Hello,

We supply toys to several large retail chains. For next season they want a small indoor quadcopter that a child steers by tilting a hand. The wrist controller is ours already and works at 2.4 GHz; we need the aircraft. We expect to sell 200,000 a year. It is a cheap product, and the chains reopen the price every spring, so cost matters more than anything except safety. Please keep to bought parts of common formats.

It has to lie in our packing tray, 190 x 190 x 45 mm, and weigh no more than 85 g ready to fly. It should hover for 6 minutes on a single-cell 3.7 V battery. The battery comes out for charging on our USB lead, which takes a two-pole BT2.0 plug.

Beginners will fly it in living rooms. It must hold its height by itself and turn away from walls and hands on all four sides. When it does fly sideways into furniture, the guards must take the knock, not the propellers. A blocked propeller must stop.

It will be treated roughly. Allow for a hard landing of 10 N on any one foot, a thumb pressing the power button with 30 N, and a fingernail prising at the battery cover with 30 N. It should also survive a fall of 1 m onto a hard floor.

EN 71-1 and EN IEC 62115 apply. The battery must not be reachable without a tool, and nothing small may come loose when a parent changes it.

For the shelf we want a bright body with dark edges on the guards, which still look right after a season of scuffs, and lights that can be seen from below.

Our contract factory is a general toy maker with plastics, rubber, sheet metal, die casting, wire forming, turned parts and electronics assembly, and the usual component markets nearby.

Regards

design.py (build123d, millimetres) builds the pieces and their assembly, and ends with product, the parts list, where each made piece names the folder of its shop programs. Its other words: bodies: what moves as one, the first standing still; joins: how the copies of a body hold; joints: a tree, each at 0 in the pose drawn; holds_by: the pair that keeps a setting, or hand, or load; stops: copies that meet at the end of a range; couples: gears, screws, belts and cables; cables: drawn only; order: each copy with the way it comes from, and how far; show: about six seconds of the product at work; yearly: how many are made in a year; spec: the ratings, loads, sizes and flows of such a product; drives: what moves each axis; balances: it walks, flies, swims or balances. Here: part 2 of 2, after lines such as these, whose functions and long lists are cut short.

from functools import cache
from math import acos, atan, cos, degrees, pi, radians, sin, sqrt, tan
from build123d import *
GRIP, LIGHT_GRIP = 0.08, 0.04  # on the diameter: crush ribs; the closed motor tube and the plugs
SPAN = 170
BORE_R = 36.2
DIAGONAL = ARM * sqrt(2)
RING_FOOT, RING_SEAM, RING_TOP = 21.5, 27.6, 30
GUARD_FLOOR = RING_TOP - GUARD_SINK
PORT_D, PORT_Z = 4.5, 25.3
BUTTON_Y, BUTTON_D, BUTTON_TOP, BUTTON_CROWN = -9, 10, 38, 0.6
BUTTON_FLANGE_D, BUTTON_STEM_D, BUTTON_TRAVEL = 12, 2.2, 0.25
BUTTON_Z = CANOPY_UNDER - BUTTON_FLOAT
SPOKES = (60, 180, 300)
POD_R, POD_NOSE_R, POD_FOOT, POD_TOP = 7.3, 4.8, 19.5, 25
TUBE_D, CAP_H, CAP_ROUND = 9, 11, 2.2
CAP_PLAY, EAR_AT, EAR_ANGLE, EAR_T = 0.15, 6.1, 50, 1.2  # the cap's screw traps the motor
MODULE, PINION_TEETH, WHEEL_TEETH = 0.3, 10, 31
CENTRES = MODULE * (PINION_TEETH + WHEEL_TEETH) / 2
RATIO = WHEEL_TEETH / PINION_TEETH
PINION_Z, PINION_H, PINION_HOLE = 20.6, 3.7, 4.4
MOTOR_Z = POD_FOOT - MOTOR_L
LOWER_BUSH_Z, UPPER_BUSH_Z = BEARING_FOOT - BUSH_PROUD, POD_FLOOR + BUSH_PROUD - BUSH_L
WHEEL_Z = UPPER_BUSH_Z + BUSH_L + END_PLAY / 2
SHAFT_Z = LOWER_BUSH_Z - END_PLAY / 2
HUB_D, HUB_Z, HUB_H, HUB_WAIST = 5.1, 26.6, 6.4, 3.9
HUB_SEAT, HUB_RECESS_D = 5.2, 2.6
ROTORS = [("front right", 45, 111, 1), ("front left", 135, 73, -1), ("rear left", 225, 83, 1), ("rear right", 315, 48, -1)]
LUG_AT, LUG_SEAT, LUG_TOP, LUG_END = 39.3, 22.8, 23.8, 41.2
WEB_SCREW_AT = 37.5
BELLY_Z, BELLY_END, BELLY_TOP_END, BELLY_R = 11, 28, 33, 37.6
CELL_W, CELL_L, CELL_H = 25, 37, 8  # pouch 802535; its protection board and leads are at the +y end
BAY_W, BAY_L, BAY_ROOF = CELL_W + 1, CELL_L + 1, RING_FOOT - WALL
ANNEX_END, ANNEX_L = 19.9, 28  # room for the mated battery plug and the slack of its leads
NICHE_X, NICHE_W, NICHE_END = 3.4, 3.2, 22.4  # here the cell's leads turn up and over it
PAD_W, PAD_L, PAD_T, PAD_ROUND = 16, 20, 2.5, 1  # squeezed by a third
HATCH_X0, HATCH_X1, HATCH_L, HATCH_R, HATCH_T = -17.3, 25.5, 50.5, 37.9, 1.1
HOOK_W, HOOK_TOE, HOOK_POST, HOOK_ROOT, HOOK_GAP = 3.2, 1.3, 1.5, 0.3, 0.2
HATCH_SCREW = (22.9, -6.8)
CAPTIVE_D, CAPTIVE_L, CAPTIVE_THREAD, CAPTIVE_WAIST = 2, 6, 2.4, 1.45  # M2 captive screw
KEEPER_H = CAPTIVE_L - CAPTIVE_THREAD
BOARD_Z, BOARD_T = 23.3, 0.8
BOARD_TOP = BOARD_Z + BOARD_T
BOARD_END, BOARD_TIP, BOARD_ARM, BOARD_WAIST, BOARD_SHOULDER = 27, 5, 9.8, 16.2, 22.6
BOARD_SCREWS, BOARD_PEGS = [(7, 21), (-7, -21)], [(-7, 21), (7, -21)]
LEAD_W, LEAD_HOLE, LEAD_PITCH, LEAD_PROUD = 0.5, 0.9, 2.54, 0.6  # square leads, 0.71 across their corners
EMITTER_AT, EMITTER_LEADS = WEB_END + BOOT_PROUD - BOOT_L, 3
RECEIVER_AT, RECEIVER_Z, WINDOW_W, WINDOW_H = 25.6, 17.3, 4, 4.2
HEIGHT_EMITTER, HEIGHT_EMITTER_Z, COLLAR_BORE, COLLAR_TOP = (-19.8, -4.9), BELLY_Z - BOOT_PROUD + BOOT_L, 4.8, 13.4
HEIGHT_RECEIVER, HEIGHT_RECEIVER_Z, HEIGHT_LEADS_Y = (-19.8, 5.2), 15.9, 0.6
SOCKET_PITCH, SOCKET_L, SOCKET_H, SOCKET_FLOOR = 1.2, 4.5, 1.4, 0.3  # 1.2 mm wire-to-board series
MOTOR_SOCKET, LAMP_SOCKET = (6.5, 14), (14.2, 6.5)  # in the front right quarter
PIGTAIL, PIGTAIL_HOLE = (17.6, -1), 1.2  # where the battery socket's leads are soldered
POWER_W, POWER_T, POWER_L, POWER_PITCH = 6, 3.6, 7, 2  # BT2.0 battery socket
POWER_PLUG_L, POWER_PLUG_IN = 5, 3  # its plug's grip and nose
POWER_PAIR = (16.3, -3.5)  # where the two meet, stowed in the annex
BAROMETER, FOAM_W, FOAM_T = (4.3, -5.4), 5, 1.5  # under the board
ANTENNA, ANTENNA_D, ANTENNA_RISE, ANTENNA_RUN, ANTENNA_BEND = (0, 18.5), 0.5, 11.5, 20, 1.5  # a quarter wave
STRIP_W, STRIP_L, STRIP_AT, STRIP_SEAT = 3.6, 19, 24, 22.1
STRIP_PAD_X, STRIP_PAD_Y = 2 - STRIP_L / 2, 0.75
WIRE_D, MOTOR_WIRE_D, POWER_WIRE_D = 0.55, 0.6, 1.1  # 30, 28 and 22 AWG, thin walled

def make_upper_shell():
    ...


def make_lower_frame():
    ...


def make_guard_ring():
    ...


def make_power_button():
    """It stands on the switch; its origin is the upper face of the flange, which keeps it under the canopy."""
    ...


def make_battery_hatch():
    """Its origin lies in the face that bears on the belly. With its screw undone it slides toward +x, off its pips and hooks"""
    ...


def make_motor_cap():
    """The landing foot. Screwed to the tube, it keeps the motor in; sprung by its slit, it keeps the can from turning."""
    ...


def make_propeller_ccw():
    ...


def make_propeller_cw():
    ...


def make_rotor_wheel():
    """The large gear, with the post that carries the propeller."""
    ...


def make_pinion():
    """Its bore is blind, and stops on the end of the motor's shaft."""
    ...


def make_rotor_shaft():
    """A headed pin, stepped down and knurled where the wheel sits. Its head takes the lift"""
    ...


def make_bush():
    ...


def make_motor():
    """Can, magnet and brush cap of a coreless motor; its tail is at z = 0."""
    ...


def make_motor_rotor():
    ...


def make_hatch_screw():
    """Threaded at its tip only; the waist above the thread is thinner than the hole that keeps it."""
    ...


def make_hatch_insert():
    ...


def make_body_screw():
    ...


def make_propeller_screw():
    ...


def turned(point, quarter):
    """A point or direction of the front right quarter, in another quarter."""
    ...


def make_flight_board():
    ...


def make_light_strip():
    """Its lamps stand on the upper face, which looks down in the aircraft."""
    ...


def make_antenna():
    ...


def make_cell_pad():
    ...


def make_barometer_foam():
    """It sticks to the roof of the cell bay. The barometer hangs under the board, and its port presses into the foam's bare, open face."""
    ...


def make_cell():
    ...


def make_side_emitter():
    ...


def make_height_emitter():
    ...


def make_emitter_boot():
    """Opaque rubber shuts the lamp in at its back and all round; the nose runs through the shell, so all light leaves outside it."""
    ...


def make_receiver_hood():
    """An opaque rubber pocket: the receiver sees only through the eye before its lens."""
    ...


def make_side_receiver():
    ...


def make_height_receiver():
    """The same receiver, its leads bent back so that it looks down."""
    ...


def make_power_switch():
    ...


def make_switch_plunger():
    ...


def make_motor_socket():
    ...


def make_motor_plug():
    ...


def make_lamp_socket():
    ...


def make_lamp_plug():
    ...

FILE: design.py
def plug_nose(grip):
    """One bevelled edge keys it."""
    with BuildPart() as part:
        with Locations((0, POWER_PLUG_IN / 2, POWER_T / 2)):
            Box(POWER_W - 1 + grip, POWER_PLUG_IN, POWER_T - 1)
        chamfer(part.edges().filter_by(Axis.Y).group_by(Axis.Z)[0].sort_by(Axis.X)[-1], 0.7)
    return part.part


def make_battery_plug():
    """It hangs on the cell's leads, and its nose points to +y."""
    with BuildPart() as part:
        Box(POWER_W, POWER_PLUG_L, POWER_T, align=(Align.CENTER, Align.MAX, Align.MIN))
        add(plug_nose(LIGHT_GRIP))
    return part.part


def make_battery_socket():
    """It hangs on a pigtail from the board, and its mouth is at y = 0."""
    with BuildPart() as part:
        Box(POWER_W, POWER_L, POWER_T, align=(Align.CENTER, Align.MIN, Align.MIN))
        add(plug_nose(0), mode=Mode.SUBTRACT)
    return part.part


# ================================================================ Places


def about_z(angle):
    return Location((0, 0, 0), (0, 0, angle))


def in_corner(k, x=0, z=0, angle=0):
    """A place on the diagonal of corner k, x outward from the rotor axis."""
    return about_z(ROTORS[k][1]) * Location((DIAGONAL + x, 0, z), (0, 0, angle))


def on_rotor(k, z):
    return in_corner(k, 0, z, ROTORS[k][2] - ROTORS[k][1])


def pinion_angle(k):
    """In mesh with its wheel."""
    return 180 / PINION_TEETH - (ROTORS[k][2] - ROTORS[k][1] - 180) * RATIO


FOUR = range(4)
FLIP = Location((0, 0, 0), (180, 0, 0))
QUARTERS = [about_z(90 * k) for k in FOUR]
MOTOR_SOCKET_PLACE = Location((*MOTOR_SOCKET, BOARD_TOP))
LAMP_SOCKET_PLACE = Location((*LAMP_SOCKET, BOARD_TOP), (0, 0, 90))
EMITTER_PLACES = [
    *[q * Location((EMITTER_AT, 0, PORT_Z), (0, 90, 90)) for q in QUARTERS],
    Location((*HEIGHT_EMITTER, HEIGHT_EMITTER_Z)) * about_z(90) * FLIP]
RECEIVER_PLACES = [
    *[q * Location((RECEIVER_AT, 0, RECEIVER_Z)) for q in QUARTERS],
    Location((*HEIGHT_RECEIVER, HEIGHT_RECEIVER_Z)) * about_z(-90) * Location((0, 0, 0), (0, 90, 0))]
SHELL_SCREW_PLACES = [
    *[in_corner(k, 0, LUG_SEAT, a) * Location((LUG_AT, 0, 0)) * FLIP for k in FOUR for a in SPOKES[::2]],
    *[q * Location((WEB_SCREW_AT, 0, LUG_SEAT)) * FLIP for q in QUARTERS]]

if __name__ == "__main__":
    bush, motor, motor_rotor = make_bush(), make_motor(), make_motor_rotor()
    body_screw, propeller_screw = make_body_screw(), make_propeller_screw()
    side_emitter, side_receiver = make_side_emitter(), make_side_receiver()
    motor_socket, motor_plug, lamp_socket, lamp_plug = make_motor_socket(), make_motor_plug(), make_lamp_socket(), make_lamp_plug()
    assembly = Compound(children=[
        Location() * make_lower_frame(),  # Lower frame-1
        Location() * make_upper_shell(),  # Upper shell-1
        *[in_corner(k, 0, GUARD_FLOOR) * make_guard_ring() for k in FOUR],  # Guard ring
        Location((0, BUTTON_Y, BUTTON_Z)) * make_power_button(),  # Power button-1
        Location((0, 0, BELLY_Z)) * make_battery_hatch(),  # Battery hatch-1
        *[in_corner(k, -CENTRES, 0) * make_motor_cap() for k in FOUR],  # Motor cap
        *[in_corner(k, -CENTRES, MOTOR_Z) * motor for k in FOUR],  # Motor
        *[in_corner(k, -CENTRES, MOTOR_Z) * motor_rotor for k in FOUR],  # Motor rotor
        *[in_corner(k, -CENTRES, PINION_Z, pinion_angle(k)) * make_pinion() for k in FOUR],  # Pinion
        *[in_corner(k, 0, z) * bush for z in (LOWER_BUSH_Z, UPPER_BUSH_Z) for k in FOUR],  # Bush
        *[on_rotor(k, SHAFT_Z) * make_rotor_shaft() for k in FOUR],  # Rotor shaft
        *[on_rotor(k, WHEEL_Z) * make_rotor_wheel() for k in FOUR],  # Rotor wheel
        *[on_rotor(k, HUB_Z) * make_propeller_ccw() for k in (0, 2)],  # Propeller CCW
        *[on_rotor(k, HUB_Z) * make_propeller_cw() for k in (1, 3)],  # Propeller CW
        *[on_rotor(k, HUB_Z + HUB_SEAT) * propeller_screw for k in FOUR],  # Propeller screw
        Location((0, 0, BOARD_Z)) * make_flight_board(),  # Flight board-1
        *[in_corner(k, -STRIP_AT, STRIP_SEAT) * FLIP * make_light_strip() for k in FOUR],  # Light strip
        Location((*ANTENNA, BOARD_Z - LEAD_PROUD)) * make_antenna(),  # Antenna-1
        Location((*BAROMETER, RING_FOOT)) * make_barometer_foam(),  # Barometer foam-1
        Location((0, BUTTON_Y, BOARD_TOP)) * make_power_switch(),  # Power switch-1
        Location((0, BUTTON_Y, BOARD_TOP)) * make_switch_plunger(),  # Switch plunger-1
        *[place * side_emitter for place in EMITTER_PLACES[:4]],  # Side emitter
        *[place * side_receiver for place in RECEIVER_PLACES[:4]],  # Side receiver
        EMITTER_PLACES[4] * make_height_emitter(),  # Height emitter-1
        RECEIVER_PLACES[4] * make_height_receiver(),  # Height receiver-1
        *[place * make_emitter_boot() for place in EMITTER_PLACES],  # Emitter boot
        *[place * make_receiver_hood() for place in RECEIVER_PLACES],  # Receiver hood
        *[q * MOTOR_SOCKET_PLACE * motor_socket for q in QUARTERS],  # Motor socket
        *[q * MOTOR_SOCKET_PLACE * motor_plug for q in QUARTERS],  # Motor plug
        *[q * LAMP_SOCKET_PLACE * lamp_socket for q in QUARTERS],  # Lamp socket
        *[q * LAMP_SOCKET_PLACE * lamp_plug for q in QUARTERS],  # Lamp plug
        Location((*POWER_PAIR, BELLY_Z)) * make_battery_socket(),  # Battery socket-1
        Location((*POWER_PAIR, BELLY_Z)) * make_battery_plug(),  # Battery plug-1
        Location((0, 0, BELLY_Z)) * make_cell(),  # Cell-1
        Location((0, 0, BAY_ROOF - PAD_T)) * make_cell_pad(),  # Cell pad-1
        *[place * body_screw for place in SHELL_SCREW_PLACES],  # Shell screw
        *[Location((x, y, BOARD_TOP)) * body_screw for x, y in BOARD_SCREWS],  # Board screw
        *[in_corner(k, -CENTRES, CAP_H - EAR_T, EAR_ANGLE) * Location((EAR_AT, 0, 0)) * FLIP * body_screw for k in FOUR],  # Cap screw
        Location((*HATCH_SCREW, BELLY_Z)) * FLIP * make_hatch_insert(),  # Hatch insert-1
        Location((*HATCH_SCREW, BELLY_Z - KEEPER_H)) * FLIP * make_hatch_screw(),  # Hatch screw-1
    ])


# ================================================================ Product


def of(piece, count=4):
    return [f"{piece}-{n + 1}" for n in range(count)]


def spot(place):
    return [round(v, 3) for v in place.position]


def wire(finish, d, points, quarter=0):
    return {"d": d, "finish": finish, "through": [["frame", list(turned(p, quarter)), list(turned(way, quarter))] for p, way in points]}


def along(x, y, z):
    """A point of the front right spoke: x outward from the rotor axis, y across."""
    return ((DIAGONAL + x - y) / sqrt(2), (DIAGONAL + x + y) / sqrt(2), z)


INWARD, UPWARD, DOWNWARD = (-1, -1, 0), (0, 0, 1), (0, 0, -1)
CHANNEL_Z, PLUG_Z = STRIP_SEAT + 0.5, BOARD_TOP + SOCKET_FLOOR + SOCKET_H / 2
PLUG_REAR = SOCKET_L / 2 - 0.4
OVER_EDGE = (BOARD_WAIST + BOARD_ARM) / sqrt(2) + 0.3 - DIAGONAL  # where the leads rise over the board's edge


def motor_lead(n):
    """Out of the cap, up the tube, along the spoke and through the slot to the motor's plug."""
    y, tube = n * 0.32, -CENTRES - POD_NOSE_R - 0.45
    return [
        (along(tube + 4.2, y, MOTOR_Z), DOWNWARD), (along(tube + 2.1, y, MOTOR_Z - 2.1), INWARD), (along(tube, y, MOTOR_Z), UPWARD),
        (along(tube, y, CHANNEL_Z - 2.2), UPWARD), (along(tube - 2.2, y, CHANNEL_Z), INWARD), (along(-BORE_R - 1.3, y, CHANNEL_Z), INWARD),
        (along(OVER_EDGE, y + 1.2, PLUG_Z - 0.3), (-1, -0.4, 0.45)),
        ((MOTOR_SOCKET[0] + PLUG_REAR, MOTOR_SOCKET[1] + n * SOCKET_PITCH / 2, PLUG_Z), (-1, 0, 0))]


def lamp_pole(number):
    """The x of a pole of the lamp plug: 1 the emitter's return, 2 its plus, 3 the strip's plus, 4 its return."""
    return LAMP_SOCKET[0] + (2.5 - number) * SOCKET_PITCH


def lamp_lead(n):
    """From the pads on the strip's back to poles 3 and 4."""
    y, pole = n * (STRIP_PAD_Y + 0.2), lamp_pole(3 if n < 0 else 4)
    return [
        (along(STRIP_PAD_X - STRIP_AT, y, STRIP_SEAT + WIRE_D / 2), INWARD), (along(-BORE_R - 1.3, y, CHANNEL_Z), INWARD),
        (along(OVER_EDGE, 0.35 * y - 0.9, PLUG_Z - 0.3), (-0.5, -1, 0.45)), ((pole, LAMP_SOCKET[1] + PLUG_REAR, PLUG_Z), (0, -1, 0))]


def emitter_lead(n):
    """Along the web, past its screw boss and round to poles 1 and 2."""
    pole, rear, z = lamp_pole(2 if n < 0 else 1), LAMP_SOCKET[1] + PLUG_REAR, PORT_Z + 0.4
    return [
        ((EMITTER_AT - EMITTER_LEADS, -n * LEAD_PITCH / 2, PORT_Z), (-1, 0, 0)), ((WEB_SCREW_AT, 3.2 - n * 0.35, z), (-1, 0.15, 0)),
        ((BOARD_END, 6 - n * 0.35, z), (-1, 0.5, 0)), ((pole + 2.4, rear + 2.8 - n * 0.4, z), (-1, 0, 0)), ((pole, rear, PLUG_Z), (0, -1, 0))]


FORE, AFT = (0, 1, 0), (0, -1, 0)
STOW_LOW, STOW_HIGH = BELLY_Z + POWER_T / 2, BAY_ROOF - POWER_WIRE_D + 0.2  # the two levels of the power leads in the bay
STOW_R = (STOW_HIGH - STOW_LOW) / 2


def cell_lead(n):
    """55 mm: out of the cell's end, up the niche, over the cell and along the annex to the plug. The cell is laid aside on them."""
    start, over, pole = NICHE_X + n * 0.65, CELL_W / 2 + 1.4 + n * 0.6, POWER_PAIR[0] + n * POWER_PITCH / 2
    end, rear = CELL_L / 2, POWER_PAIR[1] - POWER_PLUG_L
    return [
        ((start, end, STOW_LOW), FORE), ((start, end + STOW_R, STOW_LOW + STOW_R), UPWARD), ((start, end, STOW_HIGH), AFT),
        (((start + over) / 2, ANNEX_L / 2 - 1 + n * 0.6, STOW_HIGH), (1, -0.6, 0)), ((over, ANNEX_L / 4, STOW_HIGH), AFT), ((over, rear, STOW_HIGH), AFT),
        (((over + pole) / 2, rear - STOW_R, STOW_LOW + STOW_R), DOWNWARD), ((pole, rear, STOW_LOW), FORE)]


def pigtail_lead(n):
    """30 mm: from the board through the bay's roof, and in a loop to the socket, which comes 16 mm clear of the belly to be unplugged."""
    hole, pole, turn = PIGTAIL[0] + n * POWER_PITCH / 2, POWER_PAIR[0] + n * POWER_PITCH / 2, ANNEX_L / 2 - STOW_R - 1.6
    return [
        ((hole, PIGTAIL[1], BOARD_Z), DOWNWARD), ((hole, PIGTAIL[1] + STOW_R, STOW_HIGH), FORE), (((hole + pole) / 2, turn, STOW_HIGH), FORE),
        ((pole, turn + STOW_R, STOW_LOW + STOW_R), DOWNWARD), ((pole, turn, STOW_LOW), AFT), ((pole, POWER_PAIR[1] + POWER_L, STOW_LOW), AFT)]


YELLOW, BLACK, WHITE = "#ffdc14 plastic", "#15151a plastic", "#f2eee6 plastic"
MOTOR = "coreless DC motor 0716, 7 x 16 mm, 3.7 V, 70000 rpm, 0.45 ohm, 5 W"
SWITCH = "tactile switch 4.5 x 4.5 x 7 mm, 3.5 N, 12 V 50 mA"
EMITTER = "infrared LED 3 mm, 940 nm, 50 mA"
RECEIVER = "infrared receiver 38 kHz, 2.7 to 5.5 V"
PROPELLERS = ["Propeller CCW-1", "Propeller CW-1", "Propeller CCW-2", "Propeller CW-2"]
SOLDERED = ["Antenna-1", "Power switch-1", *of("Side receiver"), "Height emitter-1", "Height receiver-1", *of("Motor socket"), *of("Lamp socket")]
EMITTERS, RECEIVERS = [*of("Side emitter"), "Height emitter-1"], [*of("Side receiver"), "Height receiver-1"]
ABOVE, BELOW = [0, 0, 1], [0, 0, -1]

product = {
    "name": "Firefly Drone, hand-steered toy quadcopter",
    "yearly": 200000,
    "balances": True,
    "pieces": {
        "Lower frame": {"folder": "lower_frame", "material": "ABS", "finish": YELLOW},
        "Upper shell": {"folder": "upper_shell", "material": "ABS", "finish": YELLOW},
        "Guard ring": {"folder": "guard_ring", "material": "ABS", "finish": BLACK},
        "Power button": {"folder": "power_button", "material": "ABS", "finish": YELLOW},
        "Battery hatch": {"folder": "battery_hatch", "material": "ABS", "finish": YELLOW},
        "Motor cap": {"folder": "motor_cap", "material": "ABS", "finish": YELLOW},
        "Propeller CCW": {"folder": "propeller_ccw", "material": "PA6", "finish": BLACK},
        "Propeller CW": {"folder": "propeller_cw", "material": "PA6", "finish": BLACK},
        "Rotor wheel": {"folder": "rotor_wheel", "material": "acetal (POM)", "finish": WHITE},
        "Pinion": {"folder": "pinion", "material": "acetal (POM)", "finish": WHITE},
        "Rotor shaft": {"folder": "rotor_shaft", "material": "stainless steel 304", "finish": "stainless steel"},
        "Flight board": {"folder": "flight_board", "material": "FR4", "finish": "green"},
        "Light strip": {"folder": "light_strip", "material": "FR4", "finish": "white"},
        "Antenna": {"folder": "antenna", "material": "copper", "finish": "copper"},
        "Cell pad": {"folder": "cell_pad", "material": "foam", "finish": "black foam"},
        "Barometer foam": {"folder": "barometer_foam", "material": "foam", "finish": "black foam"},
        # Their silicone is filled with carbon black, which stops infrared.
        "Emitter boot": {"folder": "emitter_boot", "material": "silicone", "finish": "black rubber"},
        "Receiver hood": {"folder": "receiver_hood", "material": "silicone", "finish": "black rubber"},
        "Motor": {"bought": MOTOR, "material": "steel", "finish": "nickel", "grams": 2.45},
        "Motor rotor": {"bought": MOTOR, "material": "steel", "finish": "steel", "grams": 0.11},
        "Bush": {"bought": "oiled sintered bronze bush 1.5 x 3 x 2", "material": "sintered bronze", "finish": "bronze", "grams": 0.07},
        # The thermistor sits on the protection board and opens it, so two poles are enough. The battery plug comes on the cell's leads,
        # and the cell is charged outside the aircraft, on a USB lead.
        "Cell": {"bought": "lithium-polymer battery 3.7 V 0.55 Ah 25C with protection board and thermistor", "finish": "aluminium", "grams": 13.5},
        "Battery socket": {"bought": "battery socket BT2.0 on a pigtail, 2-pole, 9 A", "material": "PA6", "finish": WHITE, "grams": 0.25},
        "Battery plug": {"bought": "battery plug BT2.0, 2-pole, 9 A", "material": "PA6", "finish": WHITE, "grams": 0.2},
        "Motor socket": {"bought": "wire-to-board socket 1.2 mm, 2-pole, 3 A", "material": "PA6", "finish": BLACK, "grams": 0.03},
        "Motor plug": {"bought": "crimp plug 1.2 mm, 2-pole, 3 A", "material": "PA6", "finish": WHITE, "grams": 0.02},
        "Lamp socket": {"bought": "wire-to-board socket 1.2 mm, 4-pole, 2 A", "material": "PA6", "finish": BLACK, "grams": 0.05},
        "Lamp plug": {"bought": "crimp plug 1.2 mm, 4-pole, 2 A", "material": "PA6", "finish": WHITE, "grams": 0.04},
        "Power switch": {"bought": SWITCH, "finish": "steel", "grams": 0.1},
        "Switch plunger": {"bought": SWITCH, "finish": BLACK, "grams": 0.04},
        "Side emitter": {"bought": EMITTER, "finish": "#303848 plastic", "grams": 0.07},
        "Height emitter": {"bought": EMITTER + ", long leads", "finish": "#303848 plastic", "grams": 0.09},
        "Side receiver": {"bought": RECEIVER, "finish": BLACK, "grams": 0.2},
        "Height receiver": {"bought": RECEIVER + ", formed leads", "finish": BLACK, "grams": 0.21},
        "Propeller screw": {"bought": "TAPPING 1.2x5"},
        "Shell screw": {"bought": "TAPPING 1.4x5"},
        "Board screw": {"bought": "TAPPING 1.4x5"},
        "Cap screw": {"bought": "TAPPING 1.4x5"},
        "Hatch screw": {"bought": "captive pan head screw M2 x 6, cross recess, waisted shank", "material": "steel", "finish": "zinc steel", "grams": 0.21,
                        "threads": [{"male": True, "d": CAPTIVE_D, "pitch": 0.4, "from": [0, 0, -KEEPER_H], "to": [0, 0, -CAPTIVE_L]}]},
        "Hatch insert": {"bought": "INSERT M2x3"},
    },
    "bodies": {
        "frame": ["Lower frame-1"],
        **{f"{name} rotor": [f"Rotor shaft-{k + 1}", f"Rotor wheel-{k + 1}", PROPELLERS[k], f"Propeller screw-{k + 1}"] for k, (name, *_) in enumerate(ROTORS)},
        **{f"{name} motor": [f"Motor rotor-{k + 1}", f"Pinion-{k + 1}"] for k, (name, *_) in enumerate(ROTORS)},
        "button": ["Power button-1", "Switch plunger-1"],
    },
    "joins": [
        # Ribs only centre these; shaft head and wheel trap the bushes, and the screwed caps the motors
        *[[copy, "Lower frame-1", "press"] for copy in of("Bush", 8) + of("Motor")],
        *[[a, b, "press"] for pair in (("Motor cap", "Motor"), ("Pinion", "Motor rotor"), ("Rotor wheel", "Rotor shaft")) for a, b in zip(*map(of, pair))],
        # The plugs hold by their contacts' springs and a friction lock, and come out by hand
        *[[a, b, "press"] for pair in (("Motor plug", "Motor socket"), ("Lamp plug", "Lamp socket")) for a, b in zip(*map(of, pair))],
        ["Battery plug-1", "Battery socket-1", "press"],
        ["Battery socket-1", "Battery hatch-1", "rests"],
        ["Hatch insert-1", "Lower frame-1", "press"],
        ["Battery hatch-1", "Lower frame-1", "snap"],
        *[[a, b, "press"] for a, b in [*zip(of("Emitter boot", 5), EMITTERS), *zip(of("Receiver hood", 5), RECEIVERS)]],
        *[[copy, "Upper shell-1", "glue"] for copy in of("Guard ring")],
        # The webs' screws draw the shells shut on the side emitters' boots.
        *[[copy, shell, "clamp"] for copy in of("Emitter boot") for shell in ("Upper shell-1", "Lower frame-1")],
        # The strips sit in dots of hot melt; the two foams are self-adhesive.
        *[[copy, "Lower frame-1", "glue"] for copy in [*of("Light strip"), "Cell pad-1", "Barometer foam-1"]],
        ["Power button-1", "Switch plunger-1", "rests"],
        *[[copy, "Flight board-1", "solder"] for copy in SOLDERED],
    ],
    "joints": [
        *[{"name": f"{name} rotor", "type": "hinge", "on": "frame", "moves": f"{name} rotor", "at": spot(in_corner(k, 0, UPPER_BUSH_Z + 1)), "axis": ABOVE} for k, (name, *_) in enumerate(ROTORS)],
        *[{"name": f"{name} motor", "type": "hinge", "on": "frame", "moves": f"{name} motor", "at": spot(in_corner(k, -CENTRES, POD_FOOT - 2)), "axis": ABOVE} for k, (name, *_) in enumerate(ROTORS)],
        {"name": "button", "type": "slide", "on": "frame", "moves": "button", "at": [0, BUTTON_Y, BOARD_TOP + 2], "axis": BELOW, "range": [0, BUTTON_TRAVEL], "holds_by": ["Switch plunger-1", "Power switch-1"]},
    ],
    "stops": [  # at 0 the plunger stops inside the switch
        {"joint": "button", "at": BUTTON_TRAVEL, "between": ["Switch plunger-1", "Power switch-1"]},
    ],
    "couples": [{"follows": f"{name} motor", "drive": f"{name} rotor", "ratio": -RATIO, "between": [f"Pinion-{k + 1}", f"Rotor wheel-{k + 1}"]} for k, (name, *_) in enumerate(ROTORS)],
    # At the propeller, through 0.50 mN m/A, 3.1 : 1 and 90 %: 1.5 A lasting, 3 A while speeding up. Hover asks 1.59 mN m at 11150 rpm, 1.3 A.
    # With 0.1 ohm in each motor's leads, switch and shunt, and 0.06 ohm in cell and plug, full throttle gives 14000 rpm and 116 g of thrust,
    # 1.5 times the weight, down to half charge (3.85 V at rest); 109 g at 3.7 V, and 101 g at 3.5 V. It is used for seconds, to climb or flip.
    "drives": [{"joint": f"{name} rotor", "by": [f"Motor-{k + 1}", f"Motor rotor-{k + 1}"], "rated": 0.0019, "peak": 0.004, "speed": 14000 * 6} for k, (name, *_) in enumerate(ROTORS)],
    # Rails
    #   VBAT  3.7 V (3.3 to 4.2), 3.9 A in hover, 8.3 A at most: cell, cell leads, 9 A plug and socket, pigtail J1, inner plane.
    #   +3V0  3.0 V, 60 mA: regulator U5, latched on by the power button SW1 and held by the controller U1.
    # Loads
    #   Motors 1 to 4     VBAT, 2 A each at full throttle, 3 A at most: low-side switches Q1 to Q4 with a 20 milliohm shunt each, 3 A sockets J2 to J5, motor leads.
    #   Light strips      VBAT, 22 mA each: switch Q5, sockets J6 to J9, poles 3 and 4, lamp leads.
    #   Side emitters     VBAT, 35 mA each, pulsed: switch Q6, sockets J6 to J9, poles 1 and 2, emitter leads.
    #   Height emitter    VBAT, 35 mA, pulsed in turn with them: switch Q7, soldered to the board.
    #   Five receivers    +3V0, each to an input of U1, soldered to the board.
    #   Gyroscope U2 and barometer U4 on I2C, radio U3 on SPI with the wire antenna: +3V0.
    # U1 reads each shunt every millisecond, and narrows the 94 kHz pulses so that no motor takes over 3 A, nor all four over 8 A.
    # A motor that stays at 3 A for 0.2 s is blocked: U1 stops all four, and its winding is then 7 K warmer.
    # There are no brakes or encoders. The top button held for a second (a knock does nothing), the wrist controller's stop button and a low cell
    # also switch Q1 to Q4 off through U1; the cell's protection board opens on a short.
    "cables": [
        # Red on the plus pole turns a motor clockwise, and so its rotor anticlockwise; the other two have their leads crossed in the plug.
        *[wire(finish, MOTOR_WIRE_D, motor_lead(n * way), k) for k, (*_, way) in enumerate(ROTORS) for n, finish in ((1, "red rubber"), (-1, "blue rubber"))],
        *[wire(finish, WIRE_D, lead(n), k) for k in FOUR
          for lead, colours in ((lamp_lead, ("red rubber", "black rubber")), (emitter_lead, ("red rubber", "white rubber")))
          for n, finish in zip((-1, 1), colours)],
        *[wire(finish, POWER_WIRE_D, lead(n)) for lead in (cell_lead, pigtail_lead) for n, finish in ((-1, "black rubber"), (1, "red rubber"))],
    ],
    "order": [
        {"put": ["Lower frame-1"]},
        {"put": ["Hatch insert-1"], "from": BELOW, "travel": 8},
        {"put": of("Bush", 8)[:4], "from": BELOW, "travel": 15},
        {"put": of("Bush", 8)[4:], "from": ABOVE, "travel": 12},
        *[step for n in (1, 2, 3, 4) for step in (
            {"group": f"motor {n}", "steps": [{"put": [f"Motor-{n}", f"Motor rotor-{n}"]}, {"put": [f"Pinion-{n}"], "from": ABOVE, "travel": 8}]},
            {"put": [f"@motor {n}"], "from": BELOW, "travel": 22})],
        # Each wheel is laid into mesh without force; an anvil then backs its post while the shaft is pressed up into it.
        {"put": of("Rotor wheel"), "from": ABOVE, "travel": 12},
        {"put": of("Rotor shaft"), "from": BELOW, "travel": 25},
        {"put": of("Motor cap"), "from": BELOW, "travel": 10},
        {"put": of("Cap screw"), "from": BELOW, "travel": 16},
        # Each corner's loom comes ready made: lamp plug, emitter and strip. The strip is dropped out through the wire slot, the motor's plug
        # is passed in through it, and the strip is then pressed up onto its ledges.
        {"put": of("Light strip"), "from": BELOW, "travel": 22},
        *[step for n in (1, 2, 3, 4) for step in (
            {"group": f"emitter {n}", "steps": [{"put": [f"Emitter boot-{n}"]}, {"put": [f"Side emitter-{n}"], "from": list(turned((1, 0, 0), n - 1)), "travel": 12}]},
            {"put": [f"@emitter {n}"], "from": ABOVE, "travel": 12})],
        {"put": ["Barometer foam-1"], "from": ABOVE, "travel": 12},
        {"group": "height emitter", "steps": [{"put": ["Emitter boot-5"]}, {"put": ["Height emitter-1"], "from": BELOW, "travel": 16}]},
        # The pigtail is soldered with these parts; its socket goes down through the bay's roof with the board.
        {"group": "board", "steps": [
            {"put": ["Flight board-1"]},
            {"put": of("Motor socket") + of("Lamp socket"), "from": ABOVE, "travel": 5},
            {"put": ["Power switch-1", "Switch plunger-1"], "from": ABOVE, "travel": 5},
            {"put": RECEIVERS, "from": BELOW, "travel": 5},
            {"put": ["@height emitter"], "from": BELOW, "travel": 5},
            {"put": of("Receiver hood"), "from": BELOW, "travel": 10},
            {"put": ["Receiver hood-5"], "from": list(FORE), "travel": 10},
            {"put": ["Antenna-1"], "from": ABOVE, "travel": 12}]},
        {"put": ["@board"], "from": ABOVE, "travel": 20},
        {"put": of("Board screw", 2), "from": ABOVE, "travel": 15},
        {"put": of("Motor plug") + of("Lamp plug"), "from": ABOVE, "travel": 12},
        {"group": "cover", "steps": [
            {"put": ["Upper shell-1"]},
            {"put": of("Guard ring"), "from": ABOVE, "travel": 10},
            {"put": ["Power button-1"], "from": BELOW, "travel": 18}]},
        {"put": ["@cover"], "from": ABOVE, "travel": 20},
        {"put": of("Shell screw", 12), "from": BELOW, "travel": 25},
        {"put": PROPELLERS, "from": ABOVE, "travel": 12},
        {"put": of("Propeller screw"), "from": ABOVE, "travel": 12},
        {"put": ["Cell pad-1"], "from": BELOW, "travel": 22},
        # The plug is mated outside the aircraft, and stowed. The hatch's screw is turned once through its keeper, and stays in it.
        {"group": "battery lead", "steps": [{"put": ["Battery socket-1"]}, {"put": ["Battery plug-1"], "from": list(AFT), "travel": 6}]},
        {"put": ["@battery lead"], "from": BELOW, "travel": 22},
        {"put": ["Cell-1"], "from": BELOW, "travel": 22},
        {"put": ["Battery hatch-1"], "path": [[HOOK_TOE, 0, 0], [0, 0, -14]]},
        {"put": ["Hatch screw-1"], "from": BELOW, "travel": 16},
    ],
    "show": [
        {"move": {"button": BUTTON_TRAVEL}, "seconds": 0.4},
        {"move": {"button": 0}, "light": True, "seconds": 0.4},
        {"move": {f"{name} rotor": way * 360 for name, _, _, way in ROTORS}, "seconds": 1.4},
        {"move": {f"{name} rotor": way * 2880 for name, _, _, way in ROTORS}, "seconds": 3.8, "steady": True},
    ],
    "spec": {"size": [SPAN, SPAN, BUTTON_TOP], "grams": 75, "volts": 3.7, "watts": 14.5, "run_hours": 0.1, "use": "toy", "rpm": 11150,
             # a hard landing on a foot, a thumb on the button, and a fingernail under the hatch's edge
             "loads": [{"on": "Motor cap-1", "newtons": 10, "way": ABOVE}, {"on": "Power button-1", "newtons": 30, "way": BELOW},
                       {"on": "Battery hatch-1", "newtons": 30, "way": BELOW, "at": [HATCH_X0, 5, BELLY_Z - HATCH_T / 2]}]},
}
